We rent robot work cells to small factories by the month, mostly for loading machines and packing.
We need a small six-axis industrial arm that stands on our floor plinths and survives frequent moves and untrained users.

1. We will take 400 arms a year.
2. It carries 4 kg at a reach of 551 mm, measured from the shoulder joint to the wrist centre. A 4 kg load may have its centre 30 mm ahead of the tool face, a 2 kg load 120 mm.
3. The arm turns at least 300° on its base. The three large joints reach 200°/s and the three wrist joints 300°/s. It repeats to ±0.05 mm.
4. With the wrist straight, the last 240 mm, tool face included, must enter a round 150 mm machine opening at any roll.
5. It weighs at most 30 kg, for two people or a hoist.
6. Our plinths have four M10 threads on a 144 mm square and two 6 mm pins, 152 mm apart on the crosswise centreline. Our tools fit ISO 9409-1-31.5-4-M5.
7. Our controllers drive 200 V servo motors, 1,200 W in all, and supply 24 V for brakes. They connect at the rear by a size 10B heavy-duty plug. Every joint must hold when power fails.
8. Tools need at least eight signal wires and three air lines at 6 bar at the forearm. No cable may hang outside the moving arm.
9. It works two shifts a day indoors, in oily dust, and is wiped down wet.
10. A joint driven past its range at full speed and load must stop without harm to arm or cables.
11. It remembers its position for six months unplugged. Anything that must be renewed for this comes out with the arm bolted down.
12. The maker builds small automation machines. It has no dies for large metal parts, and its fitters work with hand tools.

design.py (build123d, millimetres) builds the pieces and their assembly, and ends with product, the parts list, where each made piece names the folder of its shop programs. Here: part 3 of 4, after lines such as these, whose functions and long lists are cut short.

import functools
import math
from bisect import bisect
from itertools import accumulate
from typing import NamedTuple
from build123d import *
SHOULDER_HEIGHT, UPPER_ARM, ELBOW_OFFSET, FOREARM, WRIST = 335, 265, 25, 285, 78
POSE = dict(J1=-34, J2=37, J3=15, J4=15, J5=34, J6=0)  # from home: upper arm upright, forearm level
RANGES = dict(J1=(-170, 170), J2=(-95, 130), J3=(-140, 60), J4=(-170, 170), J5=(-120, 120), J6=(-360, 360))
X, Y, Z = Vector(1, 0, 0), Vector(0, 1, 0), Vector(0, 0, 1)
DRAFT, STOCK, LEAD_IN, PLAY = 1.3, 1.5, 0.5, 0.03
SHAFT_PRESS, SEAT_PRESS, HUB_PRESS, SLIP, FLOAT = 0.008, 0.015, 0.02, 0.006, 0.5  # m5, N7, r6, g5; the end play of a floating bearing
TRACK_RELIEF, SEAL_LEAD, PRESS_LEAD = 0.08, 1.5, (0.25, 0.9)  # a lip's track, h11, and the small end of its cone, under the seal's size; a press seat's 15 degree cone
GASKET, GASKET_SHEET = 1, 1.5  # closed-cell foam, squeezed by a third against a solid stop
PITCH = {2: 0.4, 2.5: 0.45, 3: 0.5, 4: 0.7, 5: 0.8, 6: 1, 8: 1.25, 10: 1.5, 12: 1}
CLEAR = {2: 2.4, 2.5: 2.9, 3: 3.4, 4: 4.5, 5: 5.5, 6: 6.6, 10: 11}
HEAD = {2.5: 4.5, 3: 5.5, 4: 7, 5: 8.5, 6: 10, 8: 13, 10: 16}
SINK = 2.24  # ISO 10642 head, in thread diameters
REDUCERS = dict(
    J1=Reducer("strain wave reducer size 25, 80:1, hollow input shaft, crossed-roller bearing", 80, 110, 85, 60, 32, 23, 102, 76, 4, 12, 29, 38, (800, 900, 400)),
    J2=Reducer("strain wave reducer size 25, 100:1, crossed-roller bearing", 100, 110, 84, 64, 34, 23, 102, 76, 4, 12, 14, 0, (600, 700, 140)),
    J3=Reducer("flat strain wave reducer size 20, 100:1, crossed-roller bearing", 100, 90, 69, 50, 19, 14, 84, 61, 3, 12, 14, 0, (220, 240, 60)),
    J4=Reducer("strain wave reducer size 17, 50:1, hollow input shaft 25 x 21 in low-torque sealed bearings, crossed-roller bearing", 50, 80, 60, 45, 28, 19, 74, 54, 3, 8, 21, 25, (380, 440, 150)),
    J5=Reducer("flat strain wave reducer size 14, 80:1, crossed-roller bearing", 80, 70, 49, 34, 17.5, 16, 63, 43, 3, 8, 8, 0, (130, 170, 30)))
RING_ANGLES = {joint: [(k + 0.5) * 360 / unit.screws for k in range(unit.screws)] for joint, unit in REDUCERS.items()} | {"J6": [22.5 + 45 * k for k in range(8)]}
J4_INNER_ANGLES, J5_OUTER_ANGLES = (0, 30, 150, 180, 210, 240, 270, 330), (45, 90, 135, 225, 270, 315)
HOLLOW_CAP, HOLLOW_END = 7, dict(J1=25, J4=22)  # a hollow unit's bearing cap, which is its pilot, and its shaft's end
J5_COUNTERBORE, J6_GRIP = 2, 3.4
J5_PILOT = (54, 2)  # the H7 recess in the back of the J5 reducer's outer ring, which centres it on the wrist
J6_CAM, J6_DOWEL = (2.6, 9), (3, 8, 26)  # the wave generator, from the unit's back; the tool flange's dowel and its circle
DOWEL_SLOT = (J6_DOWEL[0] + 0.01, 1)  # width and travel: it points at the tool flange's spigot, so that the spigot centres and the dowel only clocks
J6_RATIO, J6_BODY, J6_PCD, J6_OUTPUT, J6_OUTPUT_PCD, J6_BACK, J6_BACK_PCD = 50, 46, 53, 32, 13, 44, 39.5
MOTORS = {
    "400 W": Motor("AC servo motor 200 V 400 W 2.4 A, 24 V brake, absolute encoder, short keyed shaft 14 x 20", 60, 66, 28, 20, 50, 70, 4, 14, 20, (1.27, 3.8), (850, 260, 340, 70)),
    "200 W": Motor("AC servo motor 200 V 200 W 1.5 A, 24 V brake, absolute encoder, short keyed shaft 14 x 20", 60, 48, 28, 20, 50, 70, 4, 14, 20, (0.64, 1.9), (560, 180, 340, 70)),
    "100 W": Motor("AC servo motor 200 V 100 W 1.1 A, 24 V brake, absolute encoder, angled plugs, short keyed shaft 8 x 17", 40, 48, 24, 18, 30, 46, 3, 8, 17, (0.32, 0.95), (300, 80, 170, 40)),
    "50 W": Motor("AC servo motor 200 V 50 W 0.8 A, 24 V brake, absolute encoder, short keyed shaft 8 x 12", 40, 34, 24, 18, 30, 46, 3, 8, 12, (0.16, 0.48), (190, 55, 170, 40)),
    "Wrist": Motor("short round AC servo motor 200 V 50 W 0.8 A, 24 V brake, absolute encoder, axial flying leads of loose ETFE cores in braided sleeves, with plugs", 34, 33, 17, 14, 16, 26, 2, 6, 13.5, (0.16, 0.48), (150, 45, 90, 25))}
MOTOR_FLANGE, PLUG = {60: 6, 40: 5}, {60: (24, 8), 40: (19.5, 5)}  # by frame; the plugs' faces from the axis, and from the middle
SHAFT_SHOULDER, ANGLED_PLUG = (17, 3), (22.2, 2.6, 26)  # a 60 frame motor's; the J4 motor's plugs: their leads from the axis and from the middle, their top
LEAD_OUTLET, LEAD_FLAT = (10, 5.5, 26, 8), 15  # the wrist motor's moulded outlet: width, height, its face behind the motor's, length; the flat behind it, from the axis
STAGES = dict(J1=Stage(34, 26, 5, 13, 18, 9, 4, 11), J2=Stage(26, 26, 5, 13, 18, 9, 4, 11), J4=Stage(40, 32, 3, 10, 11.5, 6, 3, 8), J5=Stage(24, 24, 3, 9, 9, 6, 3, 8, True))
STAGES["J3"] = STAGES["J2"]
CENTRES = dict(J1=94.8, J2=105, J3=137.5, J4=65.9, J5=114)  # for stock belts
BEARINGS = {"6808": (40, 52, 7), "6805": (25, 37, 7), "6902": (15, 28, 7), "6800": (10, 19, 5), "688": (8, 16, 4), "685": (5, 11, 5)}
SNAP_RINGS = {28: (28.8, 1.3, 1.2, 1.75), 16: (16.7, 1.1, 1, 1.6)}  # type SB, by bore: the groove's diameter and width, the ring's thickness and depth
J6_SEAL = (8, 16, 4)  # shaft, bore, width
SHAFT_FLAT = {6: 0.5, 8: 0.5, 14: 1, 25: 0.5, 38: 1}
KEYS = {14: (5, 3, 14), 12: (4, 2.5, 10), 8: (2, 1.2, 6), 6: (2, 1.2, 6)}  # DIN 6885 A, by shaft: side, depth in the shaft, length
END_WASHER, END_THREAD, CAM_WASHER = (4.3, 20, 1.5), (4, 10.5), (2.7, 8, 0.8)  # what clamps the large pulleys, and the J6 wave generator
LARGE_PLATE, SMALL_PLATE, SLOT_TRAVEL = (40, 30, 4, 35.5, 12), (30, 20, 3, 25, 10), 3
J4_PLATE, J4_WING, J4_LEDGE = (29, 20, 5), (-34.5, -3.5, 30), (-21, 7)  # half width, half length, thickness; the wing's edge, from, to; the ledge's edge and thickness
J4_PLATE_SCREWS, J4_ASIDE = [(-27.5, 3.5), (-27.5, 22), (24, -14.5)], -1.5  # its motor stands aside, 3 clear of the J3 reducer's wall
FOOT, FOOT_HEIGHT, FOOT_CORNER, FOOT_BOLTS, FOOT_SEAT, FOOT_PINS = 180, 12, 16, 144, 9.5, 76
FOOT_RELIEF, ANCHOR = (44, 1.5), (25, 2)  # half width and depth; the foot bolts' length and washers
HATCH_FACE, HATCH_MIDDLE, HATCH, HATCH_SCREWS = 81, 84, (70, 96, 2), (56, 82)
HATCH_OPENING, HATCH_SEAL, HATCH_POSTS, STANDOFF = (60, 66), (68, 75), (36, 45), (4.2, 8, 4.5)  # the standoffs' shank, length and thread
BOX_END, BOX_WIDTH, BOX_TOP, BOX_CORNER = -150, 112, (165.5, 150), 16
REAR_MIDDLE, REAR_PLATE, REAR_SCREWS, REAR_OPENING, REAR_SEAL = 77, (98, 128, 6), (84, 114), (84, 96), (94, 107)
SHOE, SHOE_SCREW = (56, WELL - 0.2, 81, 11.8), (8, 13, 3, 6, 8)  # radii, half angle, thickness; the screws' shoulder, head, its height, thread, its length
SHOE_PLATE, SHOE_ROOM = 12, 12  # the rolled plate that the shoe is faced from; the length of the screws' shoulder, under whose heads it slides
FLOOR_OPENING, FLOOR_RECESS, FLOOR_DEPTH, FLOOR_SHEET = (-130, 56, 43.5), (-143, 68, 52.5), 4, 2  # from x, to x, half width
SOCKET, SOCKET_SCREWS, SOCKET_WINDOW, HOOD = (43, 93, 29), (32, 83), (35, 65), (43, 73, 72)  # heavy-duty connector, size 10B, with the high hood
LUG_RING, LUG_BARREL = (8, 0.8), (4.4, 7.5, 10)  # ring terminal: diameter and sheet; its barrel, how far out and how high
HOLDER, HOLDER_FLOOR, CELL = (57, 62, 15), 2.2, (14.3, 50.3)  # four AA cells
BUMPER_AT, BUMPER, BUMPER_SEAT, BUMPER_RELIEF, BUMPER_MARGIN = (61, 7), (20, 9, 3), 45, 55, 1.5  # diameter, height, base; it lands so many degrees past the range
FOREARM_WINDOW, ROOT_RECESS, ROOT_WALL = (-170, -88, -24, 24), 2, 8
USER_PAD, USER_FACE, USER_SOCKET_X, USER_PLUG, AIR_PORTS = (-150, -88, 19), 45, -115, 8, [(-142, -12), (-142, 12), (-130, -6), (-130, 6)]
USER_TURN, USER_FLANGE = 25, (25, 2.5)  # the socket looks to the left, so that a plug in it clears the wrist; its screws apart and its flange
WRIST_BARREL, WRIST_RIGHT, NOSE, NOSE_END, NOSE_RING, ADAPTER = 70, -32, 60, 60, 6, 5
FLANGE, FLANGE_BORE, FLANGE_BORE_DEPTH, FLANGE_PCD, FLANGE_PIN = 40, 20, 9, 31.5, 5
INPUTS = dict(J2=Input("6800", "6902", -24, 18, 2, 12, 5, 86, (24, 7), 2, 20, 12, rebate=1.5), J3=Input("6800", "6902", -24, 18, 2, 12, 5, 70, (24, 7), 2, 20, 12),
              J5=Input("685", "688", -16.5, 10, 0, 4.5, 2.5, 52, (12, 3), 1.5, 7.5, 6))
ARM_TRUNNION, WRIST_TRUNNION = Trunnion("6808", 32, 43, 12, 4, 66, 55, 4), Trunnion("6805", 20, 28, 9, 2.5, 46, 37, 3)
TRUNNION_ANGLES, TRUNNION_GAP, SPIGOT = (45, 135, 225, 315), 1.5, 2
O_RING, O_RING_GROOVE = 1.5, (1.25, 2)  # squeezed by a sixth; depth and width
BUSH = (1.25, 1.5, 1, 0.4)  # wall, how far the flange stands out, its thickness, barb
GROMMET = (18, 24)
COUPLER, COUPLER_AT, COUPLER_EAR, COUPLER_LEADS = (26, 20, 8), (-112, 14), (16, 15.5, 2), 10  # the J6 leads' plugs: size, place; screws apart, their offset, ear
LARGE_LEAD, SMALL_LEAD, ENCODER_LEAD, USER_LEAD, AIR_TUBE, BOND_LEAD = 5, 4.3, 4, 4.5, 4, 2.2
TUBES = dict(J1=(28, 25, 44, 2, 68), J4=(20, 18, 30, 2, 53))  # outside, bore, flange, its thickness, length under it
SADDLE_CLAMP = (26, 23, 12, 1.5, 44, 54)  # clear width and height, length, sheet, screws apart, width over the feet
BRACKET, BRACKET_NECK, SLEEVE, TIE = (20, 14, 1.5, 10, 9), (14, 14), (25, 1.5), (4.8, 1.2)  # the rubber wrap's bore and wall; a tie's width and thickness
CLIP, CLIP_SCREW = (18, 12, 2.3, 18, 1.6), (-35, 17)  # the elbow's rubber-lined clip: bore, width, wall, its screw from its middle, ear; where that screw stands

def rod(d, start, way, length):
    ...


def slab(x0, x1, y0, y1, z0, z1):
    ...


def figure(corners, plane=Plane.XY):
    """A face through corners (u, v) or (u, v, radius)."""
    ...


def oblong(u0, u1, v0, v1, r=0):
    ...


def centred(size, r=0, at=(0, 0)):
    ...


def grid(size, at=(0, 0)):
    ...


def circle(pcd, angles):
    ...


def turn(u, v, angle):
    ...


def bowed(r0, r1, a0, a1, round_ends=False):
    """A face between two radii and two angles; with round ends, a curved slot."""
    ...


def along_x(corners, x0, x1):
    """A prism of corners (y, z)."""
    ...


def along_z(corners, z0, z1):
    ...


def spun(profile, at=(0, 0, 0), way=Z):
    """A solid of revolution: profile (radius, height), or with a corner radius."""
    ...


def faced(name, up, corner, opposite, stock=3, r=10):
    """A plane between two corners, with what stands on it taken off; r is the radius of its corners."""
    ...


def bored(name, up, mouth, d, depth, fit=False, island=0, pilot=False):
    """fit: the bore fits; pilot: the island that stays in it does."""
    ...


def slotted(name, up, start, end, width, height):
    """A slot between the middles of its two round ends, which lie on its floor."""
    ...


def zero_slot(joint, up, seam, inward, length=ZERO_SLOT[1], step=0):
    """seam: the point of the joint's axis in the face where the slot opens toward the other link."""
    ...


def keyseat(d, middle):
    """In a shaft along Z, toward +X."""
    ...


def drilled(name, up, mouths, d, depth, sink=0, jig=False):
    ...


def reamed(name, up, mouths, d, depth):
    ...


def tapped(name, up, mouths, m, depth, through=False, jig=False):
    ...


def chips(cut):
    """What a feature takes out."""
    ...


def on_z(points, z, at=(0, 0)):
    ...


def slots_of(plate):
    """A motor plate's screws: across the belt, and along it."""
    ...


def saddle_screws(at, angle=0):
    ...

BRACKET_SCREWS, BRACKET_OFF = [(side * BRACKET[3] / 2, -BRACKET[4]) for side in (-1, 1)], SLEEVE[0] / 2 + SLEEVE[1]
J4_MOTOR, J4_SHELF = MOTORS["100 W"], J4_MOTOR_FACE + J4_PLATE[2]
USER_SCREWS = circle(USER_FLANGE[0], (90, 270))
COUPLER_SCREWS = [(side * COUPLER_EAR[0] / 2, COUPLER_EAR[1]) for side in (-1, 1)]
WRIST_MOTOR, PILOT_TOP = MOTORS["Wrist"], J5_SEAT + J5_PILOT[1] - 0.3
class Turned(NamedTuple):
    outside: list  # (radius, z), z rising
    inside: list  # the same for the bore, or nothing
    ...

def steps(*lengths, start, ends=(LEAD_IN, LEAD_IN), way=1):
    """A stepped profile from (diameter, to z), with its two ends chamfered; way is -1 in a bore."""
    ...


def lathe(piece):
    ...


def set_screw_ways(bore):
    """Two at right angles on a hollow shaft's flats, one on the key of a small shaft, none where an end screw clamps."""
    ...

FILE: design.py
def input_shaft(joint):
    """The bearing in the cap locates it; its far end floats in the bearing in the hub. The wave generator is pressed against the collar.
    The seal's track is induction hardened, and ground under the bearing's bore, so that the bearing passes it freely. The lip clears the pulley's thinner seat
    with its keyseat, and rides up a cone. The pulley is keyed; the large one is drawn against the cone's end by an end screw."""
    shaft, d, width = INPUTS[joint], REDUCERS[joint].bore, STAGES[joint].width
    (far, _, far_width), (near, _, near_width) = BEARINGS[shaft.far], BEARINGS[shaft.near]
    flat, clamped = d / 2 - SHAFT_FLAT[d], not set_screw_ways(shaft.pulley_bore)
    step, past, end = shaft.far_at + far_width + FLOAT, shaft.near_at + near_width, shaft.pulley_at + width - FLOAT * clamped
    seats = [(far - SLIP, shaft.far_at, step), (d + HUB_PRESS, step + PRESS_LEAD[1], -SPIGOT), (near + SHAFT_PRESS, shaft.near_at, past - 0.2), (shaft.pulley_bore - 0.01, shaft.pulley_at, end)]
    tail, hub, journal, nose = ([(size / 2, z0), (size / 2, z1)] for size, z0, z1 in seats)
    track = [journal[1], ((near - TRACK_RELIEF) / 2, past), ((near - TRACK_RELIEF) / 2, shaft.pulley_at - shaft.cone), ((near - SEAL_LEAD) / 2, shaft.pulley_at)]
    outside = [(tail[0][0] - LEAD_IN, shaft.far_at), (tail[0][0], shaft.far_at + LEAD_IN), tail[1], (hub[0][0] - PRESS_LEAD[0], step), *hub, (shaft.collar / 2, -SPIGOT), (shaft.collar / 2, shaft.near_at),
               journal[0], *track, nose[0], (nose[0][0], end - 0.3), (nose[0][0] - 0.3, end)]
    return Turned(outside, [],
                  [faced("wave generator's flat", X, (flat, -12, step - 0.5), (flat, 12, -SPIGOT), 2, 3), keyseat(shaft.pulley_bore, shaft.pulley_at + width / 2),
                   *[tapped("pulley's end screw", Z, [(0, 0, end)], *END_THREAD, jig=True)] * clamped], ground=seats, track=track)


def input_cap(joint):
    """It shuts the grease in, by an O-ring outside and a lip seal inside. Its bearing lies between a snap ring and the shoulder of the seal's bore."""
    shaft, unit = INPUTS[joint], REDUCERS[joint]
    (bore, outer, width), top = BEARINGS[shaft.near], shaft.cheek + shaft.flange
    sunk, groove, (root, ring, *_) = joint == "J5", min(shaft.cheek / 2, 5), SNAP_RINGS[outer]
    seat, hub = top - shaft.rebate, [(unit.pilot, top)] * bool(shaft.rebate)
    return Turned(steps((unit.pilot - PLAY, shaft.cheek), (shaft.flange_d, seat), *hub, start=-SPIGOT), steps((outer - SEAT_PRESS, shaft.near_at + width), (shaft.seal[0], top), start=-SPIGOT, ends=(0.3, 0.3), way=-1),
                  [drilled("reducer's screws", Z, on_z(circle(unit.inner_pcd, RING_ANGLES[joint]), seat), CLEAR[unit.m], seat - shaft.cheek + 0.5, SINK * unit.m * sunk)],
                  [(unit.pilot / 2 - O_RING_GROOVE[0], groove - O_RING_GROOVE[1] / 2, groove + O_RING_GROOVE[1] / 2)], inner_grooves=[(root / 2, shaft.near_at - ring, shaft.near_at)])


def trunnion(t):
    """The support bearing floats on it, as the reducer's bearing alone locates the link."""
    bore, _, width = BEARINGS[t.bearing]
    shoulder, end = FLOAT - t.cheek - TRUNNION_GAP, -t.cheek - TRUNNION_GAP - width
    return Turned(steps((bore - SLIP, shoulder), (t.neck - PLAY, 0), (t.flange_d, t.flange), start=end), steps((t.bore, t.flange), start=end, ends=(0.8, 1.5), way=-1),
                  [drilled("flange's screws", Z, on_z(circle(t.pcd, TRUNNION_ANGLES), t.flange), CLEAR[t.m], t.flange + 0.5, SINK * t.m)], ground=[(bore - SLIP, end, shoulder)])


def cable_tube(joint):
    outside, bore, flange, thickness, length = TUBES[joint]
    return Turned(steps((outside, 0), (flange - 0.1, thickness), start=-length, ends=(0.3, 0.3)), steps((bore, thickness), start=-length, ends=(0.3, 1), way=-1))


J6_FACE, J6_SPIGOT, ADAPTER_SPIGOT = NOSE_END + NOSE_RING + 0.5, (8, 2.5), (33, 1.5)
ADAPTER_TOP, J6_DOWEL_AT, DOWEL_DEPTH = ADAPTER + ADAPTER_SPIGOT[1], circle(J6_DOWEL[2], [180]), J6_DOWEL[1] / 2 + 0.5
FLANGE_THICKNESS, J6_OUTPUT_ANGLES, J6_BACK_ANGLES = WRIST - J6_FACE, range(30, 360, 60), range(45, 360, 90)
TURNED = {
    "arm_input_shaft": input_shaft("J2"), "wrist_input_shaft": input_shaft("J5"),
    "j2_input_cap": input_cap("J2"), "j3_input_cap": input_cap("J3"), "j5_input_cap": input_cap("J5"),
    "arm_trunnion": trunnion(ARM_TRUNNION), "wrist_trunnion": trunnion(WRIST_TRUNNION),
    "j1_cable_tube": cable_tube("J1"), "j4_cable_tube": cable_tube("J4"),
    "motor_adapter": Turned(steps((J6_BODY - 0.2, ADAPTER), (ADAPTER_SPIGOT[0] - PLAY, ADAPTER_TOP), start=0, ends=(0.3, 0.3)), steps((WRIST_MOTOR.pilot, ADAPTER_TOP), start=0, ends=(LEAD_IN, 0.3), way=-1),
                            [drilled("motor's screws", Z, on_z(circle(WRIST_MOTOR.pcd, TRUNNION_ANGLES), ADAPTER_TOP), CLEAR[2], ADAPTER_TOP + 0.5, SINK * 2),
                             drilled("reducer's screws", -Z, on_z(circle(J6_BACK_PCD, J6_BACK_ANGLES), 0), CLEAR[2], ADAPTER + 0.5, SINK * 2)],
                            [(J6_BODY / 2 - O_RING_GROOVE[0], (ADAPTER - O_RING_GROOVE[1]) / 2, (ADAPTER + O_RING_GROOVE[1]) / 2)]),
    "tool_flange": Turned(steps((J6_SPIGOT[0] - PLAY, 0), (FLANGE - 0.02, FLANGE_THICKNESS), start=-J6_SPIGOT[1]), [],  # ISO 9409-1-31.5-4-M5
                          [bored("centring bore", Z, (0, 0, FLANGE_THICKNESS), FLANGE_BORE, FLANGE_BORE_DEPTH, fit=True),
                           drilled("reducer's screws", Z, on_z(circle(J6_OUTPUT_PCD, J6_OUTPUT_ANGLES), FLANGE_THICKNESS - FLANGE_BORE_DEPTH), CLEAR[3], 3),
                           tapped("tool's screws", Z, on_z(circle(FLANGE_PCD, TRUNNION_ANGLES), FLANGE_THICKNESS), 5, 8),
                           reamed("tool's pin", Z, on_z(circle(FLANGE_PCD, [0]), FLANGE_THICKNESS), FLANGE_PIN, 7),
                           slotted("slot for the reducer's dowel", -Z, *on_z([(-DOWEL_SLOT[1] / 2, 0), (DOWEL_SLOT[1] / 2, 0)], DOWEL_DEPTH, J6_DOWEL_AT[0]), DOWEL_SLOT[0], DOWEL_DEPTH + 0.5),
                           zero_slot("J6", -Y, (0, 0, 0), Z, step=(NOSE - FLANGE) / 2)])}


def make_arm_input_shaft():
    return lathe(TURNED["arm_input_shaft"])


def make_wrist_input_shaft():
    return lathe(TURNED["wrist_input_shaft"])


def make_j2_input_cap():
    return lathe(TURNED["j2_input_cap"])


def make_j3_input_cap():
    return lathe(TURNED["j3_input_cap"])


def make_j5_input_cap():
    return lathe(TURNED["j5_input_cap"])


def make_arm_trunnion():
    return lathe(TURNED["arm_trunnion"])


def make_wrist_trunnion():
    return lathe(TURNED["wrist_trunnion"])


def make_j1_cable_tube():
    return lathe(TURNED["j1_cable_tube"])


def make_j4_cable_tube():
    return lathe(TURNED["j4_cable_tube"])


def make_motor_adapter():
    return lathe(TURNED["motor_adapter"])


def make_tool_flange():
    return lathe(TURNED["tool_flange"])


# ---------------------------------------------------------------- bought pieces, to their catalogue sizes

RUN = 0.05  # between the parts of a bought unit that turn in each other


def bought(*solids, less=()):
    with BuildPart() as part:
        add(list(solids))
        if less:
            add(list(less), mode=Mode.SUBTRACT)
    return part.part


def hexagon(across, z0, z1):
    return along_z(circle(across / math.cos(math.pi / 6), range(0, 360, 60)), z0, z1)


def rods(d, places, z0, z1):
    return [rod(d, (*p, z0), Z, z1 - z0) for p in places]


def flatted(d, z0, z1, flat, play=0):
    """A shaft with a flat, or with play its bore."""
    return rod(d + play, (0, 0, z0), Z, z1 - z0) - slab(d / 2 - flat + play / 2, d, -d, d, z0 - 1, z1 + 1)


def threads(m, places, z0, z1, male=False):
    return [{"male": male, "d": m, "pitch": PITCH[m], "from": [*p, z0], "to": [*p, z1]} for p in places]


def make_screw(standard, m, length):
    r, tip = m / 2, 0.12 * m
    shank = [(0, -length), (r - tip, -length), (r, tip - length)]
    head, top, key = {"ISO4762": lambda: ([(r, 0), (HEAD[m] / 2, 0), (HEAD[m] / 2, 0.9 * m), (HEAD[m] / 2 - 0.1 * m, m)], m, 0.8),
                      "ISO7380": lambda: ([(r, 0), (0.95 * m, 0), (0.95 * m, 0.1 * m), (0.75 * m, 0.38 * m), (0.4 * m, 0.55 * m)], 0.55 * m, 0.63),
                      "ISO10642": lambda: ([(r, r - SINK * r), (SINK * r, 0)], 0, 0.63),
                      "ISO4026": lambda: ([(r, 0)], 0, 0.5)}[standard]()
    return bought(spun(shank + head + [(0, top)]), less=[hexagon(key * m, top - 0.45 * m, top + 1)])


def make_bearing_ring(size, outer):
    bore, outside, width = BEARINGS[size]
    race, groove = bore / 2 + 0.16 * (outside - bore) + RUN * outer, 0.06 * (outside - bore)
    track = [(race, 0), (race, width / 2 - groove), (race + groove, width / 2), (race, width / 2 + groove), (race, width)]
    edge = [(outside / 2 - 0.3, width), (outside / 2, width - 0.3), (outside / 2, 0.3), (outside / 2 - 0.3, 0)] if outer else [(bore / 2 + 0.3, width), (bore / 2, width - 0.3), (bore / 2, 0.3), (bore / 2 + 0.3, 0)]
    return bought(spun(track + edge))


def raceway(r, middle):
    """The crossed rollers' vee, from above."""
    return [(r, middle + 2.5), (r + 2.5, middle), (r, middle - 2.5)]


def inner_places(joint):
    return circle(REDUCERS[joint].inner_pcd, J4_INNER_ANGLES if joint == "J4" else RING_ANGLES[joint])


def outer_places(joint):
    return circle(REDUCERS[joint].outer_pcd, J5_OUTER_ANGLES if joint == "J5" else RING_ANGLES[joint])


def make_circular_spline(joint):
    u = REDUCERS[joint]
    rim, teeth, back, nose = u.inner / 2, u.pilot / 2, 3 - u.length, u.shaft / 2 + RUN
    front = [(teeth, -1.5), (nose, -1.5), (nose, HOLLOW_CAP), (teeth - 0.5, HOLLOW_CAP), (teeth - PLAY / 2, HOLLOW_CAP - 0.5), (teeth - PLAY / 2, 0)] if u.shaft else [(teeth, 0)]
    return bought(spun([*front, (rim, 0), *raceway(rim, u.ring / 2 + 1 - u.length), (rim, back), (teeth, back)]), less=rods(u.m, inner_places(joint), -11, 0))


def make_flexspline(joint):
    u = REDUCERS[joint]
    rim, bore, cup, back, face = (u.outer - PLAY) / 2, u.inner / 2 + RUN, u.pilot / 2 - RUN, -u.length, u.ring - u.length
    recess, deep = J5_PILOT[0] / 2, back + J5_PILOT[1]
    wall = [(cup - 1, back + 5), (u.shaft / 2 + RUN, back + 5), (u.shaft / 2 + RUN, back)] if u.shaft else [(cup - 1, back)]
    if joint == "J5":
        wall = [(cup - 1, deep), (recess, deep), (recess, back + 0.3), (recess + 0.3, back)]
    profile = [(rim - 0.5, back), (rim, back + 0.5), (rim, face), (bore, face), *raceway(bore, u.ring / 2 + 1 - u.length), (bore, back + 2.5), (cup, back + 2.5), (cup, -2.5), (cup - 1, -2.5), (cup - 1, -5), (cup - 0.5, -6), (cup - 1, -7), *wall]
    return bought(spun(profile), less=rods(CLEAR[u.m], outer_places(joint), back, face) + rods(HEAD[u.m] + 0.4, outer_places(joint), face - J5_COUNTERBORE, face) * (joint == "J5"))


def make_wave_generator(joint):
    u = REDUCERS[joint]
    r = u.pilot / 2 - 1 - 2 * RUN
    cam = spun([(0, -10), (r, -10), *[(r, -7), (r + 0.5, -6), (r, -5)] * bool(u.shaft), (r, -2.6), (u.bore / 2 + 2, -2.6), (u.bore / 2 + 2, -SPIGOT), (0, -SPIGOT)])
    if not u.shaft:
        return bought(cam, less=[flatted(u.bore, -11, 0, SHAFT_FLAT[u.bore] - 0.01)])
    end = HOLLOW_END[joint]
    flat = slab(u.shaft / 2 - SHAFT_FLAT[u.shaft], 40, -20, 20, end - STAGES[joint].width, end + 1)
    return bought(cam, rod(u.shaft, (0, 0, 1 - u.length), Z, u.length - 1 + end), less=[rod(u.bore, (0, 0, -u.length), Z, 90), flat, Rot(0, 0, 90) * flat])


def make_j6_housing():
    """The cup-type unit of J6, counted from its back: circular spline, bearing ring and mounting flange."""
    r, flange, front, hub = (J6_BODY - PLAY) / 2, NOSE_END - J6_BACK, NOSE_END + NOSE_RING - J6_BACK, J6_OUTPUT / 2 + RUN
    profile = [(ADAPTER_SPIGOT[0] / 2, 0), (r - 0.5, 0), (r, 0.5), (r, flange), (NOSE / 2, flange), (NOSE / 2, front - 1), (NOSE / 2 - 1, front), (hub, front), *raceway(hub, front - 6), (hub, 2), (ADAPTER_SPIGOT[0] / 2, 2)]
    return bought(spun(profile), less=rods(2, circle(J6_BACK_PCD, J6_BACK_ANGLES), 0, 7) + rods(CLEAR[2.5], circle(J6_PCD, RING_ANGLES["J6"]), flange, front) + rods(4.9, circle(J6_PCD, RING_ANGLES["J6"]), flange + J6_GRIP, front))


def make_j6_output():
    r, face = J6_OUTPUT / 2, J6_FACE - J6_BACK
    profile = [(J6_SPIGOT[0] / 2, face), (r, face), *raceway(r, face - 6.5), (r, 2.5), (r - 1, 2.5), (r - 1, 12), (0, 12), (0, face - 3.5), (J6_SPIGOT[0] / 2, face - 3.5)]
    return bought(spun(profile), less=rods(3, circle(J6_OUTPUT_PCD, J6_OUTPUT_ANGLES), face - 8, face) + rods(J6_DOWEL[0], J6_DOWEL_AT, face - J6_DOWEL[1] / 2, face))


def make_j6_wave_generator():
    r = J6_OUTPUT / 2 - 1 - RUN
    return bought(spun([(0, J6_CAM[0]), (r, J6_CAM[0]), (r, J6_CAM[1], 0.5), (0, J6_CAM[1])]), less=[flatted(WRIST_MOTOR.shaft, 0, 12, SHAFT_FLAT[WRIST_MOTOR.shaft], 0.01)])


def motor_section(motor, z0, z1, relieved=True):
    if motor is WRIST_MOTOR:
        return rod(motor.frame, (0, 0, z0), Z, z1 - z0) - slab(LEAD_FLAT, motor.frame, -motor.frame, motor.frame, -99, -LEAD_OUTLET[2])
    body, inner = along_z(centred((motor.frame, motor.frame), 4), z0, z1), motor.pcd / 8 ** 0.5 - HEAD[motor.m] / 2 - 0.5
    return body.cut(*(along_z(oblong(a * inner, a * 50, b * inner, b * 50, HEAD[motor.m] / 2), z0, z1) for a in (-1, 1) for b in (-1, 1))) if relieved else body


def make_motor_stator(size):
    m = MOTORS[size]
    places, air = circle(m.pcd, TRUNNION_ANGLES), m.frame * 0.5 + 0.6
    flange = [motor_section(m, -MOTOR_FLANGE[m.frame], 0, False)] if m is not WRIST_MOTOR else []
    holes = rods(CLEAR[m.m], places, -MOTOR_FLANGE[m.frame], 0) if flange else rods(m.m, places, -7, 0)
    return bought(motor_section(m, -m.stator, 0), *(flange or [lead_outlet()]), rod(m.pilot - PLAY, (0, 0, 0), Z, m.frame / 30), less=[*holes, rod(m.shaft + 2 * RUN, (0, 0, -m.stator), Z, 99), rod(air, (0, 0, 6 - m.stator), Z, m.stator - 14)])


def key_middle(m):
    return m.reach - KEYS[m.shaft][2] / 2 - (2.5 if m is J4_MOTOR else 1.5)


def end_thread(m):
    """The tapped hole in the shaft's end: thread and depth. The small belted motors have none."""
    return (2.5, 6.5) if m is WRIST_MOTOR else END_THREAD if m.frame > 40 else None


def make_motor_rotor(size):
    """Shaft, magnets, brake disc and encoder disc. The wrist motor's shaft has a journal for the seal, whose shoulder stops the wave generator, and a flat."""
    m = MOTORS[size]
    brake, end = -m.stator - m.brake, -m.stator - m.brake - m.encoder / 2
    d, shoulder = (J6_SEAL[0], ADAPTER + J6_CAM[0]) if m is WRIST_MOTOR else SHAFT_SHOULDER
    less = [slab(m.shaft / 2 - SHAFT_FLAT[m.shaft], 20, -20, 20, shoulder, 40)] if m is WRIST_MOTOR else chips(keyseat(m.shaft, key_middle(m)))
    collar = []
    if end_thread(m):
        collar = [rod(d, (0, 0, shoulder), -Z, shoulder - m.frame / 30 - 0.2)]
        less += [rod(end_thread(m)[0], (0, 0, m.reach), -Z, end_thread(m)[1])]
    return bought(rod(m.shaft - 0.01, (0, 0, end), Z, m.reach - end), rod(m.frame * 0.5, (0, 0, 6 + RUN - m.stator), Z, m.stator - 14 - 2 * RUN), rod(m.frame * 0.62, (0, 0, brake + 5), Z, 2.5), rod(m.frame * 0.45, (0, 0, end), Z, 1),
                  *collar, less=less)


def lead_outlet():
    """The wrist motor's leads are moulded into it, which takes their strain. They leave it to the rear, along the motor."""
    width, height, face, length = LEAD_OUTLET
    return along_z(oblong(LEAD_FLAT - 3, LEAD_FLAT + height, -width / 2, width / 2, 2), -face, length - face)


def make_motor_brake(size):
    m = MOTORS[size]
    back = -m.stator - m.brake
    return bought(motor_section(m, back, -m.stator), less=[rod(m.shaft + 1, (0, 0, back), Z, m.brake), rod(m.frame * 0.62 + 1, (0, 0, back + 4.8), Z, 2.9)])


def plug_places(m):
    """The faces of the power plug and of the encoder's. They look along +X; those of the wrist motor to the rear, and those of the J4 motor toward its shaft."""
    if m is WRIST_MOTOR:
        return [(LEAD_FLAT + LEAD_OUTLET[0] / 4, side * LEAD_OUTLET[0] / 4, -LEAD_OUTLET[2]) for side in (-1, 1)]
    if m is J4_MOTOR:
        return [(ANGLED_PLUG[0], side * ANGLED_PLUG[1], -m.stator - m.brake - 1) for side in (-1, 1)]
    return [(PLUG[m.frame][0], side * PLUG[m.frame][1], -m.stator - m.brake - 6) for side in (-1, 1)]


def make_motor_encoder(size):
    m = MOTORS[size]
    front, d = -m.stator - m.brake, 38 if m.frame > 40 else 30
    plugs = [slab(d / 2 - 5, x, y - 0.8 * abs(y), y + 0.8 * abs(y), z - 4.5, z + 4.5) for x, y, z in plug_places(m) if m is not WRIST_MOTOR]
    if m is J4_MOTOR:
        plugs = [slab(d / 2 - 5, ANGLED_PLUG[2], 0.1 * y, 3 * y, z - 11, z) for _, y, z in plug_places(m)]
    return bought(spun([(0, front - m.encoder), (d / 2, front - m.encoder, 2), (d / 2, front), (0, front)]), *plugs, less=[rod(m.frame * 0.45 + 2, (0, 0, front - m.encoder + 3), Z, m.encoder - 3)])


def pulley_radius(teeth, pitch):
    return teeth * pitch / (2 * math.pi) - 0.12 * pitch


def make_pulley(joint, bore, driven):
    p = STAGES[joint]
    teeth, width = (p.teeth, p.width) if driven else (p.motor_teeth, p.motor_width)
    r, rim = pulley_radius(teeth, p.pitch), (p.width - p.between) / 2 * (driven or p.both_flanged)
    flange = r + 0.5 * p.pitch
    edge = [(flange, 0), (flange, rim), (r, rim), (r, width - rim), (flange, width - rim), (flange, width)] if rim else [(r, 0), (r, width - LEAD_IN), (r - LEAD_IN, width)]
    less = rods(0.6 * p.pitch, circle(2 * r - 0.25 * p.pitch, [360 * k / teeth for k in range(teeth)]), rim, width - rim) + [rod(p.m, (0, 0, width / 2), out, 40) for out in set_screw_ways(bore)]
    if bore in KEYS:
        side, depth, _ = KEYS[bore]
        less += [slab(0, bore / 2 + side - depth + 0.2, -side / 2, side / 2, 0, width)]
    return bought(spun([(bore / 2, 0), *edge, (bore / 2, width)]), less=less)


def make_key(d):
    side, _, length = KEYS[d]
    return bought(along_x(centred((side, length), side / 2), 0, side))


def belt_length(joint):
    p, centres = STAGES[joint], CENTRES[joint]
    return round(2 * centres + (p.teeth + p.motor_teeth) * p.pitch / 2 + ((p.teeth - p.motor_teeth) * p.pitch / (2 * math.pi)) ** 2 / centres)


def belt_outline(joint, grow):
    """Round the motor's pulley, at the origin, and the reducer's."""
    p, centres = STAGES[joint], CENTRES[joint]
    small, large = (pulley_radius(teeth, p.pitch) + grow for teeth in (p.motor_teeth, p.teeth))
    lean = 90 + math.degrees(math.asin((large - small) / centres))
    near, far = [Vector(*turn(small, 0, a)) for a in (lean, 180, -lean)], [Vector(*turn(large, 0, a)) + X * centres for a in (-lean, 0, lean)]
    return Face(Wire([Edge.make_three_point_arc(*near), Edge.make_line(near[2], far[0]), Edge.make_three_point_arc(*far), Edge.make_line(far[2], near[0])]))


def make_belt(joint):
    p = STAGES[joint]  # the back and cords without the teeth
    with BuildPart() as belt:
        with BuildSketch(Plane.XY.offset((p.width - p.belt) / 2)):
            add(belt_outline(joint, 0.3 * p.pitch))
            add(belt_outline(joint, 0), mode=Mode.SUBTRACT)
        extrude(amount=p.belt)
    return belt.part


def make_shaft_seal(shaft, bore, width):
    """As fitted, with its lip toward -Z; its steel case and garter spring are left off."""
    r, out = shaft / 2, bore / 2
    t = (out - r) / 4
    return bought(spun([(out, 0), (out, width), (r + t, width), (r, 0.35 * width), (r, 0.25 * width), (r + t, 0.1 * width), (r + 1.8 * t, 0.2 * width), (r + 2 * t, width - t), (out - t, width - t), (out - t, 0)]))


def make_snap_ring(bore):
    root, _, thickness, depth = SNAP_RINGS[bore]
    return bought(Solid.extrude(bowed(root / 2 - depth, root / 2, 15, 345), Z * -thickness))


def make_pin(d, length):
    r, tip = d / 2, d / 10
    return bought(spun([(0, 0), (r - tip, 0), (r, tip), (r, length - tip), (r - tip, length), (0, length)]))


def make_shoe_screw():
    d, head, height, m, length = SHOE_SCREW
    under = SHOE_ROOM + 0.1
    return bought(rod(m, (0, 0, 0), -Z, length), rod(d, (0, 0, 0), Z, under), rod(head, (0, 0, under), Z, height), less=[hexagon(4, under, under + height)])


def make_o_ring(bore):
    return bought(Solid.make_torus((bore + O_RING) / 2, O_RING / 2))


def make_lifting_eye():
    return bought(rod(6, (0, 0, -11), Z, 11), spun([(0, 0), (5.5, 0), (5.5, 4), (4.5, 8), (0, 8)]), Solid.make_torus(14, 3.5, Plane((0, 0, 21.5), z_dir=Y)))

def make_cable_bush(t):
    wall, rim, thickness, barb = BUSH
    bore, flange = t.bore - 2 * wall, t.bore + 2 * rim
    length = t.flange + t.cheek + TRUNNION_GAP + BEARINGS[t.bearing][2]
    r = t.bore / 2 - 0.05
    nose = [(bore / 2, -length - 2, 0.3), (r - 0.4, -length - 2), (r + barb + 0.05, -length), (r + barb + 0.05, 0.3 - length), (r, 0.75 - length)]
    return bought(spun([*nose, (r, 0), (flange / 2, 0), (flange / 2, thickness), (bore / 2, thickness, 0.9)]))


def make_grommet():
    (bore, outside), length = GROMMET, ROOT_WALL - TUBES["J4"][3]
    return bought(spun([(bore / 2, 0), (outside / 2 + 0.1, 0), (outside / 2 + 0.1, length), (outside / 2 + 2, length), (outside / 2 + 2, length + 2), (bore / 2, length + 2, 1.5)]))


def make_harness_wrap():
    (bore, wall), length = SLEEVE, BRACKET_NECK[1]
    return bought(rod(bore + 2 * wall, (0, 0, -length / 2), Z, length), less=[rod(bore, (0, 0, -length / 2), Z, length)])


def tie_round(outline, head):
    """A cable tie, drawn tight round what outline(0) gives; its head stands at that point."""
    width, t = TIE
    band = lambda grow: Solid.extrude(Pos(0, 0, -width / 2) * figure(outline(grow)), Z * width)
    return bought(band(t), along_z(centred((5, 5), 1, head), -width / 2, width / 2), less=[band(0)])


def make_harness_tie():
    """Round the wrap and a bracket's neck, which lies toward -Y."""
    r, neck, back = BRACKET_OFF, BRACKET_NECK[0] / 2, -BRACKET_OFF - BRACKET[2]
    side = lambda g: [(neck + 0.5 * g, back - g), (r + g, -r / 2 - 0.5 * g, r + g), (r + g, r + g, r + g)]
    return tie_round(lambda g: side(g) + [(-u, *rest) for u, *rest in side(g)[::-1]], (0, back - 2.6))


def make_motor_tie():
    """Round the J4 motor's brake and the two leads that lie on it, toward +X."""
    half, (lead, aside, _) = J4_MOTOR.frame / 2, ANGLED_PLUG
    edge = J4_MOTOR.pcd / 8 ** 0.5 - HEAD[J4_MOTOR.m] / 2 - 0.5
    side = lambda g: [(lead + SMALL_LEAD / 2 + g, aside + 1 + 0.2 * g), (half + g, edge + 0.5 * g), (edge + 0.4 * g, half + g), (-edge - 0.4 * g, half + g), (-half - g, edge + 0.4 * g)]
    return tie_round(lambda g: side(g) + [(u, -v) for u, v in side(g)[::-1]], (0, half + 2.6))


def make_harness_clip():
    """Its ear lies on XY round the screw; the loop hangs beside it, about X."""
    bore, width, wall, reach, ear = CLIP
    middle = (-width / 2, reach, ear - wall - bore / 2 + 0.1)
    return bought(rod(bore + 2 * wall, middle, X, width), along_z([(-width / 2, -5, 4), (width / 2, -5, 4), (width / 2, reach), (-width / 2, reach)], 0, ear), less=[rod(bore, middle, X, width), rod(CLEAR[4], (0, 0, 0), Z, ear)])


def make_coupler():
    """Two plugs in a twin socket with an ear; the leads enter its ends."""
    (length, width, height), (_, offset, ear) = COUPLER, COUPLER_EAR
    plugs = [slab(0, length / 2, side * 1, side * (width / 2 - 0.5), 0.5, height - 0.5) for side in (-1, 1)]
    return bought(slab(-length / 2, 4, -width / 2, width / 2, 0, height), *plugs, along_z(oblong(-length / 2, length / 2, width / 2 - 2, offset + 4, 1), 0, ear), less=rods(CLEAR[3], COUPLER_SCREWS, 0, ear))


def make_flat_terminal():
    """Its barrel lies toward -X."""
    (_, t), (barrel_, out, length) = LUG_RING, LUG_BARREL
    return bought(rod(6, (0, 0, 0), Z, t), slab(-out, 0, -1.6, 1.6, 0, t), rod(barrel_, (2 - out, 0, barrel_ / 2), -X, length), less=[rod(3.2, (0, 0, 0), Z, t)])


def make_ring_terminal():
    """Cranked, with its barrel upright."""
    (ring, t), (barrel_, out, height) = LUG_RING, LUG_BARREL
    return bought(rod(ring, (0, 0, 0), Z, t), slab(0, out, -1.8, 1.8, 0, t), rod(barrel_, (out, 0, 0), Z, height), less=[rod(4.3, (0, 0, 0), Z, t), rod(2.6, (out, 0, 4), Z, height)])


def make_bumper():
    """The screw's head fills its bore, and backs the ring."""
    (d, h, base), head = BUMPER, HEAD[6] / 2
    return bought(spun([(CLEAR[6] / 2, 0), (d / 2, 0), (d / 2, h, 0.5), (head, h), (head, base), (CLEAR[6] / 2, base)]))


def make_air_fitting(m, wall):
    """A push-in fitting for 4 mm tube, screwed through a wall; its barb for the tube inside is left off."""
    return bought(hexagon(9, 0, 2.5), rod(7.5, (0, 0, 0), Z, 5 if m > 5 else 12), rod(m, (0, 0, -wall), Z, wall), less=[rod(2.5, (0, 0, -wall), Z, 30), rod(4, (0, 0, 2), Z, 20)])


def make_user_socket():
    """An angled M12 socket on a flange with two screws; it looks along +X."""
    apart, flange = USER_FLANGE
    return bought(rod(12, (0, 0, -8), Z, 8), along_z(centred((8, apart + 8), 4), 0, flange), rod(17, (0, 0, 0), Z, 1.2), spun([(0, 1), (7.5, 1), (7.5, 15.5, 4), (0, 15.5)]),
                  rod(13, (0, 0, USER_PLUG), X, 16), rod(12, (0, 0, USER_PLUG), X, 24), less=rods(CLEAR[3], USER_SCREWS, 0, flange))


def make_user_inlet():
    """A straight M12 socket, which screws into the rear plate."""
    return bought(rod(12, (0, 0, -8), Z, 21), hexagon(16, 0, 5))


def make_socket_cap():
    return bought(spun([(6, 0), (7.3, 0), (7.3, 11, 1), (0, 11), (0, 8), (6, 8)]))


def make_socket():
    """The bulkhead housing with its insert and locking lever."""
    w, length, h = SOCKET
    lever = [along_x([(-30, 12, 3), (-8, 5, 4), (12, 8, 4), (12, 20, 4), (-4, h + 8, 3), (-14, h + 8, 3), (-22, 22, 3)], side * (w / 2 + 0.2) - 1, side * (w / 2 + 0.2) + 1) & slab(-40, 40, -40, 40, 0, h) for side in (-1, 1)]
    return bought(along_z(centred((w, length), 4), 0, 4), along_z(centred(HOOD, 5), 0, h), along_z(centred((SOCKET_WINDOW[0] - 1, SOCKET_WINDOW[1] - 1), 3), -5, 0), along_z(centred((33, 63), 3), h, h + 6), *lever,
                  rod(10, (-w / 2 - 3, 0, 13), X, w + 6), rod(8, (-w / 2 - 1, -HOOD[1] / 2 - 2, 22), X, w + 2), less=rods(CLEAR[4], grid(SOCKET_SCREWS), 0, 4) + rods(8, grid(SOCKET_SCREWS), 4, h))


GLANDS = [(0, side * 11.5) for side in (-1, 1)]


def make_hood():
    w, length, h = HOOD
    shell = Solid.make_loft([figure(centred(size, 5), Plane.XY.offset(z)).outer_wire() for size, z in (((w, length), 0), ((w, length), 16), ((w - 4, 50), h))], ruled=True)
    glands = [Pos(*p) * part for p in GLANDS for part in (hexagon(20, h, h + 4), spun([(0, h), (9, h), (9, h + 15, 3), (0, h + 15)]))]
    return bought(shell, *glands, rod(7, (-w / 2 - 4, 0, 6), X, w + 8), less=[along_z(centred((33.1, 63.1), 3), 0, 6)])


CELL_ROWS = [15 * k - 22.5 for k in range(4)]


def make_cell_holder():
    height, (d, long) = HOLDER[2], CELL
    beds = [part for y in CELL_ROWS for part in (rod(d, (-long / 2, y, 9.5), X, long), slab(-long / 2, long / 2, y - d / 2 + 0.3, y + d / 2 - 0.3, 9.5, 20))]
    holes = drilled("holder's screws", Z, on_z(grid(HATCH_POSTS), HOLDER_FLOOR), CLEAR[3], HOLDER_FLOOR + 1, SINK * 3)
    return bought(along_z(centred(HOLDER, 1.5), 0, height), less=[*beds, *chips(holes), *rods(7, grid(HATCH_POSTS), HOLDER_FLOOR, height)])


def make_cell():
    d, long = CELL
    return bought(spun([(0, 0), (d / 2, 0, 0.4), (d / 2, long - 1.2, 0.4), (2.5, long - 1.2), (2.5, long), (0, long)]))


def make_standoff():
    """Self-clinching, with a closed end; its head and undercut, which the sheet flows round, are left off."""
    d, length, thread = STANDOFF
    return bought(rod(d + 0.02, (0, 0, 0), Z, length), less=[rod(3, (0, 0, length - thread), Z, thread)])


def make_stud():
    return bought(spun([(0, 0), (2, 0), (2, 11.5), (1.5, 12), (0, 12)]))


def make_washer(bore, outside, thickness):
    return bought(rod(outside, (0, 0, 0), Z, thickness), less=[rod(bore, (0, 0, 0), Z, thickness)])


def make_lock_nut():
    return bought(hexagon(7, 0, 3.2), spun([(0, 3), (3.3, 3), (3.3, 3.2), (2.8, 5), (0, 5)]), less=[rod(4, (0, 0, 0), Z, 6)])



LINKS = {"base": Pos(0, 0, ANCHOR[0] - ANCHOR[1] - FOOT_SEAT) * Rot(0, 0, -90)}  # the foot bolts reach into the plinth
LINKS["shoulder"] = LINKS["base"] * Rot(0, 0, POSE["J1"])
LINKS["upper arm"] = LINKS["shoulder"] * Pos(0, 0, SHOULDER_HEIGHT) * Rot(0, POSE["J2"], 0)
LINKS["elbow"] = LINKS["upper arm"] * Pos(0, 0, UPPER_ARM) * Rot(0, POSE["J3"], 0)
LINKS["forearm"] = LINKS["elbow"] * Pos(FOREARM, 0, ELBOW_OFFSET) * Rot(POSE["J4"], 0, 0)
LINKS["wrist"] = LINKS["forearm"] * Rot(0, POSE["J5"], 0)
LINKS["flange"] = LINKS["wrist"] * Rot(POSE["J6"], 0, 0)
B, S, U, E, F, W, T = LINKS.values()


def at(point, z=Z, x=None):
    """A place with its axis along z."""
    return Plane(Vector(point), x_dir=x or (Y if abs(z.X) > 0.9 else X), z_dir=z).location


def spot(place, point=(0, 0, 0)):
    return (place * Pos(Vector(point))).position


def way(place, direction=Z):
    return spot(place, direction) - spot(place)


def listed(v):
    return [round(c, 5) for c in v]


# ---------------------------------------------------------------- the parts list, and the order of assembly

PIECES, SHAPES, PLACES, BODIES, JOINS, JOINTS, COUPLES, DRIVES = {}, {}, {}, {"base": []}, [], [], [], []
WHITE, SILVER = "#eef1f0 paint", "#a9adb1 paint"
CAST = "aluminium A356"  # the foundry treats the castings to T6 before they are machined, a step that their programs leave out


def piece(name, maker, **entry):
    PIECES[name], SHAPES[name] = entry, maker
    return name


def made(name, material, finish):
    folder = name.lower().replace(" ", "_")
    return piece(name, globals()["make_" + folder], folder=folder, material=material, finish=finish)


def fit(name, body, *places):
    """Copies of a piece on a body; gives their names."""
    first = len(PLACES.setdefault(name, [])) + 1
    PLACES[name] += places
    names = [f"{name}-{first + k}" for k in range(len(places))]
    BODIES.setdefault(body, []).extend(names)
    return names


def put(names, direction=None, travel=40):
    return {"put": names, "from": listed(direction), "travel": travel} if direction else {"put": names}


def led(names, *moves):
    return {"put": names, "path": [listed(move) for move in moves]}


def group(name, steps_, direction, travel):
    return [{"group": name, "steps": steps_}, put(["@" + name], direction, travel)]


def screws(standard, m, length, body, place, points, travel=0, kind=None, **entry):
    """Screws along -Z of a place, and their step. Those of covers and plates are stainless A2 with a locking patch; the others are class 12.9 or 10.9, and go in with thread locker."""
    kind = kind or {"ISO4762": "Screw", "ISO7380": "Button screw", "ISO10642": "Countersunk screw", "ISO4026": "Set screw"}[standard]
    finish = {"Cover screw": "stainless steel", "Button screw": "stainless steel", "Bumper screw": "stainless steel", "Foot bolt": "zinc steel", "Earth screw": "zinc steel"}.get(kind, "blackened steel")
    name = piece(f"{kind} M{m}x{length}", lambda: make_screw(standard, m, length), bought=f"{standard} M{m}x{length}", finish=finish, **entry)
    return put(fit(name, body, *(place * Pos(*p[:2]) for p in points)), way(place), travel or length + 12)


def bearing(size, place, inner_body, outer_body):
    """The input caps' bearings are pressed on both rings, and so have C3 clearance."""
    name, grams = {"6808": ("ball bearing 6808-2RS 40 x 52 x 7", (13, 20)), "6902": ("ball bearing 6902 C3 15 x 28 x 7", (6, 10)),
                   "688": ("open ball bearing 688 C3 8 x 16 x 4", (1.2, 1.9))}.get(size, (f"BEARING {size}", (0, 0)))
    extra = [dict(material="bearing steel 100Cr6", finish="steel", grams=g) if g else {} for g in grams]
    return [fit(piece(f"Bearing {size} {ring} ring", functools.partial(make_bearing_ring, size, k), bought=name, **extra[k]), body, place)[0] for k, (ring, body) in enumerate((("inner", inner_body), ("outer", outer_body)))]


def o_ring(name, turned, body, place, travel):
    """The ring in a turned piece's groove, and its step."""
    (root, z0, z1), = turned.grooves
    ring = piece(f"{name} O ring", functools.partial(make_o_ring, 2 * root), bought=f"ORING {2 * root}x{O_RING}", material="rubber NBR", finish="black rubber")
    return put(fit(ring, body, place * Pos(0, 0, (z0 + z1) / 2)), -way(place), travel)


def shaft_seal(sizes, body, place, housing):
    """A lip seal, pressed into its housing with the lip toward the grease."""
    words = "{:g} x {:g} x {:g}".format(*sizes)
    seal = fit(piece(f"Shaft seal {words.replace(' ', '')}", functools.partial(make_shaft_seal, *sizes), bought=f"radial shaft seal {words}", material="rubber NBR", finish="black rubber"), body, place)
    JOINS.append([seal[0], housing, "press"])
    return seal


def washers(name, sizes, body, *places):
    return put(fit(piece(name, functools.partial(make_washer, *sizes), bought="washer {:g} x {:g} x {:g}".format(*sizes), material="steel C45", finish="zinc steel"), body, *places), way(places[0]), 15)


def hinge(name, on, moves, place, direction=Z):
    joint = {"name": name, "type": "hinge", "on": on, "moves": moves, "at": listed(spot(place)), "axis": listed(way(place, direction))}
    JOINTS.append(joint | ({"range": [end - POSE[name] for end in RANGES[name]]} if name in RANGES else {}))


def reducer(joint, place, fixed, moving, direction):
    """A reducer's three parts, with the joint and its input."""
    u, names = REDUCERS[joint], []
    parts = (("circular spline", make_circular_spline, fixed, "steel"), ("flexspline", make_flexspline, moving, "blackened steel"), ("wave generator", make_wave_generator, f"{joint} input", "steel"))
    for (part, maker, body, finish), grams in zip(parts, u.grams):
        holes = {"threads": threads(u.m, inner_places(joint), 0, -11)} if body == fixed else {}
        names += fit(piece(f"{joint} {part}", functools.partial(maker, joint), bought=u.name, material="alloy steel 42CrMo4", finish=finish, grams=grams, **holes), body, place)
    hinge(joint, fixed, moving, place, direction)
    hinge(f"{joint} input", fixed, f"{joint} input", place, direction)
    COUPLES.append({"follows": f"{joint} input", "drive": joint, "ratio": -u.ratio, "between": [names[2], names[1]], "unit": True})
    return names


def outer_screws(joint, place, body, length):
    """Those of J5 turn close to the forearm's cheek: they are button heads of class 10.9, which lie under the ring's face."""
    u = REDUCERS[joint]
    standard, sunk, kind = ("ISO7380", J5_COUNTERBORE, "Ring screw") if joint == "J5" else ("ISO4762", 0, None)
    return screws(standard, u.m, length, body, place * Pos(0, 0, u.ring - u.length - sunk), outer_places(joint), kind=kind)


def key(d, body, middle):
    side, depth, length = KEYS[d]
    name = piece(f"Key {side}x{length}", functools.partial(make_key, d), bought=f"parallel key DIN 6885 A {side} x {side} x {length}", material="steel C45", finish="steel")
    return put(fit(name, body, middle * Pos(d / 2 - depth, 0, 0)), way(middle, X), 12)


def pulley(joint, bore, driven, body, place):
    """A pulley and what holds it along its shaft: an end screw and washer, or set screws."""
    p = STAGES[joint]
    teeth, width = (p.teeth, p.width) if driven else (p.motor_teeth, p.motor_width)
    seat = bore / 2 + KEYS[bore][0] - KEYS[bore][1] if bore in KEYS else bore / 2 - SHAFT_FLAT[bore]
    holes = [{"male": False, "d": p.m, "pitch": PITCH[p.m], "from": listed(out * max(seat + 0.2, bore / 2) + Z * (width / 2)), "to": listed(out * round(pulley_radius(teeth, p.pitch), 1) + Z * (width / 2))} for out in set_screw_ways(bore)]
    name = piece(f"{'Pulley' if driven else 'Motor pulley'} {teeth}T bore {bore}", functools.partial(make_pulley, joint, bore, driven), material="aluminium 6061-T6", finish="aluminium",
                 bought=f"timing pulley HTD {p.pitch}M, {teeth} teeth, {'two' if driven or p.both_flanged else 'no'} flanges, bore {bore}" + " with keyway" * (bore in KEYS), **({"threads": holes} if holes else {}))
    names, end = fit(name, body, place), place * Pos(0, 0, width)
    length = p.m + (1 if bore in KEYS else 2)
    held = [screws("ISO4026", p.m, length, body, place * at(out * (seat + length) + Z * (width / 2), out, Z), [(0, 0)], 28) for out in set_screw_ways(bore)]
    held = held or [washers("End washer", END_WASHER, body, end), screws("ISO7380", END_THREAD[0], 10, body, end * Pos(0, 0, END_WASHER[2]), [(0, 0)])]
    return names[0], [put(names, way(place), 30), *held]


def motor(joint, size, place, link, rotor_body):
    m = MOTORS[size]
    parts = (("stator", make_motor_stator, link, "black paint"), ("rotor", make_motor_rotor, rotor_body, "steel"), ("brake", make_motor_brake, link, "dark grey paint"), ("encoder", make_motor_encoder, link, "black plastic"))
    names = []
    for (part, maker, body, finish), grams in zip(parts, m.grams):
        holes = {"threads": threads(m.m, circle(m.pcd, TRUNNION_ANGLES), 0, -7)} if m is WRIST_MOTOR and part == "stator" else {}
        holes |= {"threads": threads(end_thread(m)[0], [(0, 0)], m.reach, m.reach - end_thread(m)[1])} if end_thread(m) and part == "rotor" else {}
        names += fit(piece(f"{size} motor {part}", functools.partial(maker, size), bought=m.name, material="PBT-GF30" if part == "encoder" else "steel C45", finish=finish, grams=grams, **holes), body, place)
    DRIVES.append({"joint": joint, "by": names[:2], **dict(zip(("rated", "peak", "speed"), RATINGS[joint])), "brake": True})
    PLUGS[joint] = [(spot(place, p), way(place, dict(J4=Z, J6=-Z).get(joint, X))) for p in plug_places(m)]
    return names


def belt_drive(joint, size, link, place, spin, plate, driven, driven_place, travel):
    """A motor on its slotted plate, at place, with its plugs turned by spin, its keyed pulley and the belt to the driven pulley."""
    m, p, body = MOTORS[size], STAGES[joint], f"{joint} motor"
    thickness = (J4_PLATE if m is J4_MOTOR else LARGE_PLATE if m.frame > 40 else SMALL_PLATE)[2]
    metal = ("aluminium 6061-T6", "aluminium") if m is J4_MOTOR else ("mild steel S235", "zinc steel")
    face = place * Pos(J4_ASIDE * (joint == "J4"), 0, 0)
    shaft, toward = face * Rot(0, 0, spin), spot(driven_place) - spot(face)
    level = toward.dot(way(face)) - p.width * (way(driven_place).dot(way(face)) < 0)
    parts = motor(joint, size, shaft, link, body)
    wheel, wheel_steps = pulley(joint, m.shaft, False, body, shaft * Pos(0, 0, SHAFT_SHOULDER[1] if m.frame > 40 else m.reach - p.motor_width))  # a small one is set flush with the shaft's end
    unit = [put(parts), key(m.shaft, body, shaft * Pos(0, 0, key_middle(m))), put(fit(made(plate, *metal), link, place), way(place), 35),
            screws("ISO4762", m.m, round(MOTOR_FLANGE[m.frame] + thickness), link, face * at((0, 0, -MOTOR_FLANGE[m.frame]), -Z), circle(m.pcd, TRUNNION_ANGLES)), *wheel_steps * (not p.both_flanged)]
    belt = fit(piece(f"{joint} belt", functools.partial(make_belt, joint), bought=f"timing belt HTD {belt_length(joint)}-{p.pitch}M-{p.belt}", material="rubber CR", finish="black rubber"),
               link, Plane(spot(face, (0, 0, level)), x_dir=toward - way(face) * toward.dot(way(face)), z_dir=way(face)).location)
    hinge(body, link, body, face)
    COUPLES.append({"follows": body, "drive": f"{joint} input", "between": [wheel, driven], "belt": belt[0]})
    behind = joint in ("J1", "J4")  # these go in shaft first, and their screws stand beside the motor
    slots = J4_PLATE_SCREWS if joint == "J4" else slots_of(LARGE_PLATE if m.frame > 40 else SMALL_PLATE)
    fixing = screws("ISO4762", m.m, round(MOTOR_FLANGE[m.frame] + thickness), link, place * (at((0, 0, 0), -Z) if behind else Pos(0, 0, thickness)), [(u, -v if behind else v) for u, v in slots], travel * behind)
    built, fitting = group(f"{joint} motor unit", unit, way(place) * (-1 if behind else 1), travel)
    if joint == "J4":  # lifted over the elbow's rim, and lowered to pass under the J3 reducer's wall
        fitting = led(fitting["put"], way(place) * -62, way(place, Y) * 2.5, way(place) * -travel)
    # The endless belt is hung on the reducer's pulley. It slides over the end of the motor's, or that slides into it, with the plate slack; it is then tensioned in the slots
    laying = {"put": belt, "in_place": "wound"}
    return [laying, built, fitting, fixing] if behind else [built, fitting, fixing, *wheel_steps * p.both_flanged, laying]


def fork_joint(joint, fixed, moving, hub, casting, left, right, lengths):
    """J2, J3 and J5: the steps that fill the moving link, and those that then hang it in its fork. left, right: the cheeks' inner faces."""
    u, shaft, body = REDUCERS[joint], INPUTS[joint], f"{joint} input"
    t, size = (WRIST_TRUNNION, "Wrist") if joint == "J5" else (ARM_TRUNNION, "Arm")
    outer, inner = hub[1] * at((0, left, 0), Y), hub[0] * at((0, left, 0), Y)
    side = hub[0] * at((0, right - t.cheek, 0), -Y)
    far = bearing(shaft.far, inner * Pos(0, 0, shaft.far_at), body, moving)
    support = bearing(t.bearing, side * Pos(0, 0, -t.cheek - TRUNNION_GAP - BEARINGS[t.bearing][2]), fixed, moving)
    unit = reducer(joint, inner, fixed, moving, Z)
    PLACES[f"{joint} flexspline"] = [outer]
    filling = [put(far, way(inner), 60), put(support, way(side), 30), put(unit[:2], way(inner), 60), outer_screws(joint, outer, moving, lengths[0])]
    spindle = fit(made(f"{size} input shaft", "steel C45", "blackened steel"), body, inner)
    near = bearing(shaft.near, inner * Pos(0, 0, shaft.near_at), body, fixed)
    cap = fit(made(f"{joint} input cap", "aluminium 6061-T6", "aluminium"), fixed, inner)
    journal, seat, _ = BEARINGS[shaft.near]
    ring = piece(f"Snap ring {seat}", functools.partial(make_snap_ring, seat), bought=f"snap ring SB {seat}, for a bore", material="spring steel", finish="blackened steel", flexible=True)
    ring = fit(ring, fixed, inner * Pos(0, 0, shaft.near_at))
    seal = shaft_seal((journal, *shaft.seal), fixed, inner * Pos(0, 0, shaft.cheek + shaft.flange - shaft.seal[1]), cap[0])
    cartridge = [put(cap), put(near, -way(inner), 15), put(ring, -way(inner), 10), put(spindle, -way(inner), 45), put(unit[2:], -way(inner), 25), put(seal, way(inner), 30),
                 key(shaft.pulley_bore, body, inner * Pos(0, 0, shaft.pulley_at + STAGES[joint].width / 2)), o_ring(f"{joint} cap", input_cap(joint), fixed, inner, 35)]
    pin = fit(made(f"{size} trunnion", "steel C45", "blackened steel"), fixed, side)
    mouth = side * Pos(0, 0, t.flange)
    bush = piece("Cable bush" if joint == "J5" else "Arm cable bush", functools.partial(make_cable_bush, t), bought=f"nylon snap bush {t.bore} x {t.bore - 2 * BUSH[0]:g}", material="PA6", finish="black plastic")
    bush = fit(bush, fixed, mouth)
    wheel, wheel_steps = pulley(joint, shaft.pulley_bore, True, body, inner * Pos(0, 0, shaft.pulley_at))
    JOINS.extend([[ring[0], cap[0], "snap"], [bush[0], pin[0], "snap"]])
    JOINS.extend([[far[1], casting, "press"], [support[1], casting, "press"], [near[1], cap[0], "press"], [near[0], spindle[0], "press"], [unit[2], spindle[0], "press"]])
    hanging = [*group(f"{joint} input unit", cartridge, way(inner), 60), screws("ISO10642" if joint == "J5" else "ISO4762", u.m, lengths[1], fixed, inner * Pos(0, 0, shaft.cheek + shaft.flange - shaft.rebate), inner_places(joint)),
               put(pin, way(side), 40), screws("ISO10642", t.m, lengths[2], fixed, mouth, circle(t.pcd, TRUNNION_ANGLES)), put(bush, way(side), 35), *wheel_steps]
    return filling, hanging, wheel, inner * Pos(0, 0, shaft.pulley_at)


def hollow_joint(joint, fixed, moving, inner, outer, length):
    """J1 and J4: the reducer with its pulley and cable tube; then the screws into the moving link."""
    u, p = REDUCERS[joint], STAGES[joint]
    unit = reducer(joint, inner, fixed, moving, -Z)
    PLACES[f"{joint} flexspline"] = [outer]
    seat = inner * Pos(0, 0, HOLLOW_END[joint] - p.width)
    wheel, wheel_steps = pulley(joint, u.shaft, True, f"{joint} input", seat)
    tube = fit(made(f"{joint} cable tube", "acetal (POM)", "white plastic"), moving, outer * at((0, 0, -u.length), -Z))
    return [put(unit), *wheel_steps, put(tube, -way(inner), 80)], outer_screws(joint, outer, moving, length), wheel, seat


def covered(name, gasket_name, link, place, plane, screws_, seat, flipped=False):
    """A gasket, its cover and their screws; plane is that of the cover's rim."""
    rim = place * plane.location
    under = rim * Pos(0, 0, -(GASKET + GASKET_SHEET) / 2)
    return [put(fit(made(gasket_name, "foam", "light grey rubber"), link, under * at((0, 0, GASKET_SHEET), -Z) if flipped else under), way(rim), 40),
            put(fit(made(name, "PC-ABS", WHITE), link, place), way(rim), 45), screws("ISO4762", 3, 10 if seat > 3 else 8, link, rim * Pos(0, 0, seat), screws_, 35, "Cover screw")]


def saddles(link, *places):
    steps_ = [put(fit(made("Cable saddle", "steel DC01", "zinc steel"), link, *places), way(places[0]), 35)]
    return steps_ + [screws("ISO4762", 3, 6, link, place * Pos(0, 0, SADDLE_CLAMP[3]), saddle_screws((0, 0), 90)) for place in places]


# At the joint: rated and peak torque, each the lesser of the reducer's rating and of the motor's through belt and gearing at 70%. On J1 and J4 it is 85% of what
# the hollow shaft's drag leaves: the lip seals of J1 take 0.5 of the 1.66 N m that its belt brings; J4 has sealed bearings in their place, which take 0.04 of 0.40.
# Speed, with the motors at 5300 rpm or less. J4's 11 N m take 75% of its motor's rated torque, and under 100 W up to 380 deg/s. At 450 deg/s, 4690 rpm, the drag is 16 W,
# 100 W give 9 N m for good, where the full load asks 5, and 11 N m take 117 W for the 0.8 s that the whole range lasts
RATINGS, PLUGS = dict(J1=(71, 178, 300), J2=(87, 204, 250), J3=(28, 57, 300), J4=(11, 33, 450), J5=(5.4, 19, 360), J6=(3.5, 8.3, 600)), {}
REAR = B * at((BOX_END, 0, REAR_MIDDLE), -X, -Y)
FLOOR = B * Pos(0, 0, FLOOR_DEPTH - FLOOR_SHEET)
HATCHES = {side: B * at((0, side * HATCH_FACE, HATCH_MIDDLE), Y * side) for side in (1, -1)}
BEHIND = {side: place * at((0, 0, HATCH[2] - STANDOFF[1]), -Z) for side, place in HATCHES.items()}  # on the standoffs' ends


def ring_terminal(place):
    return fit(piece("Earth terminal", make_ring_terminal, bought="cranked ring terminal M4 for 1.5 mm2", material="copper", finish="tin"), "base", place)
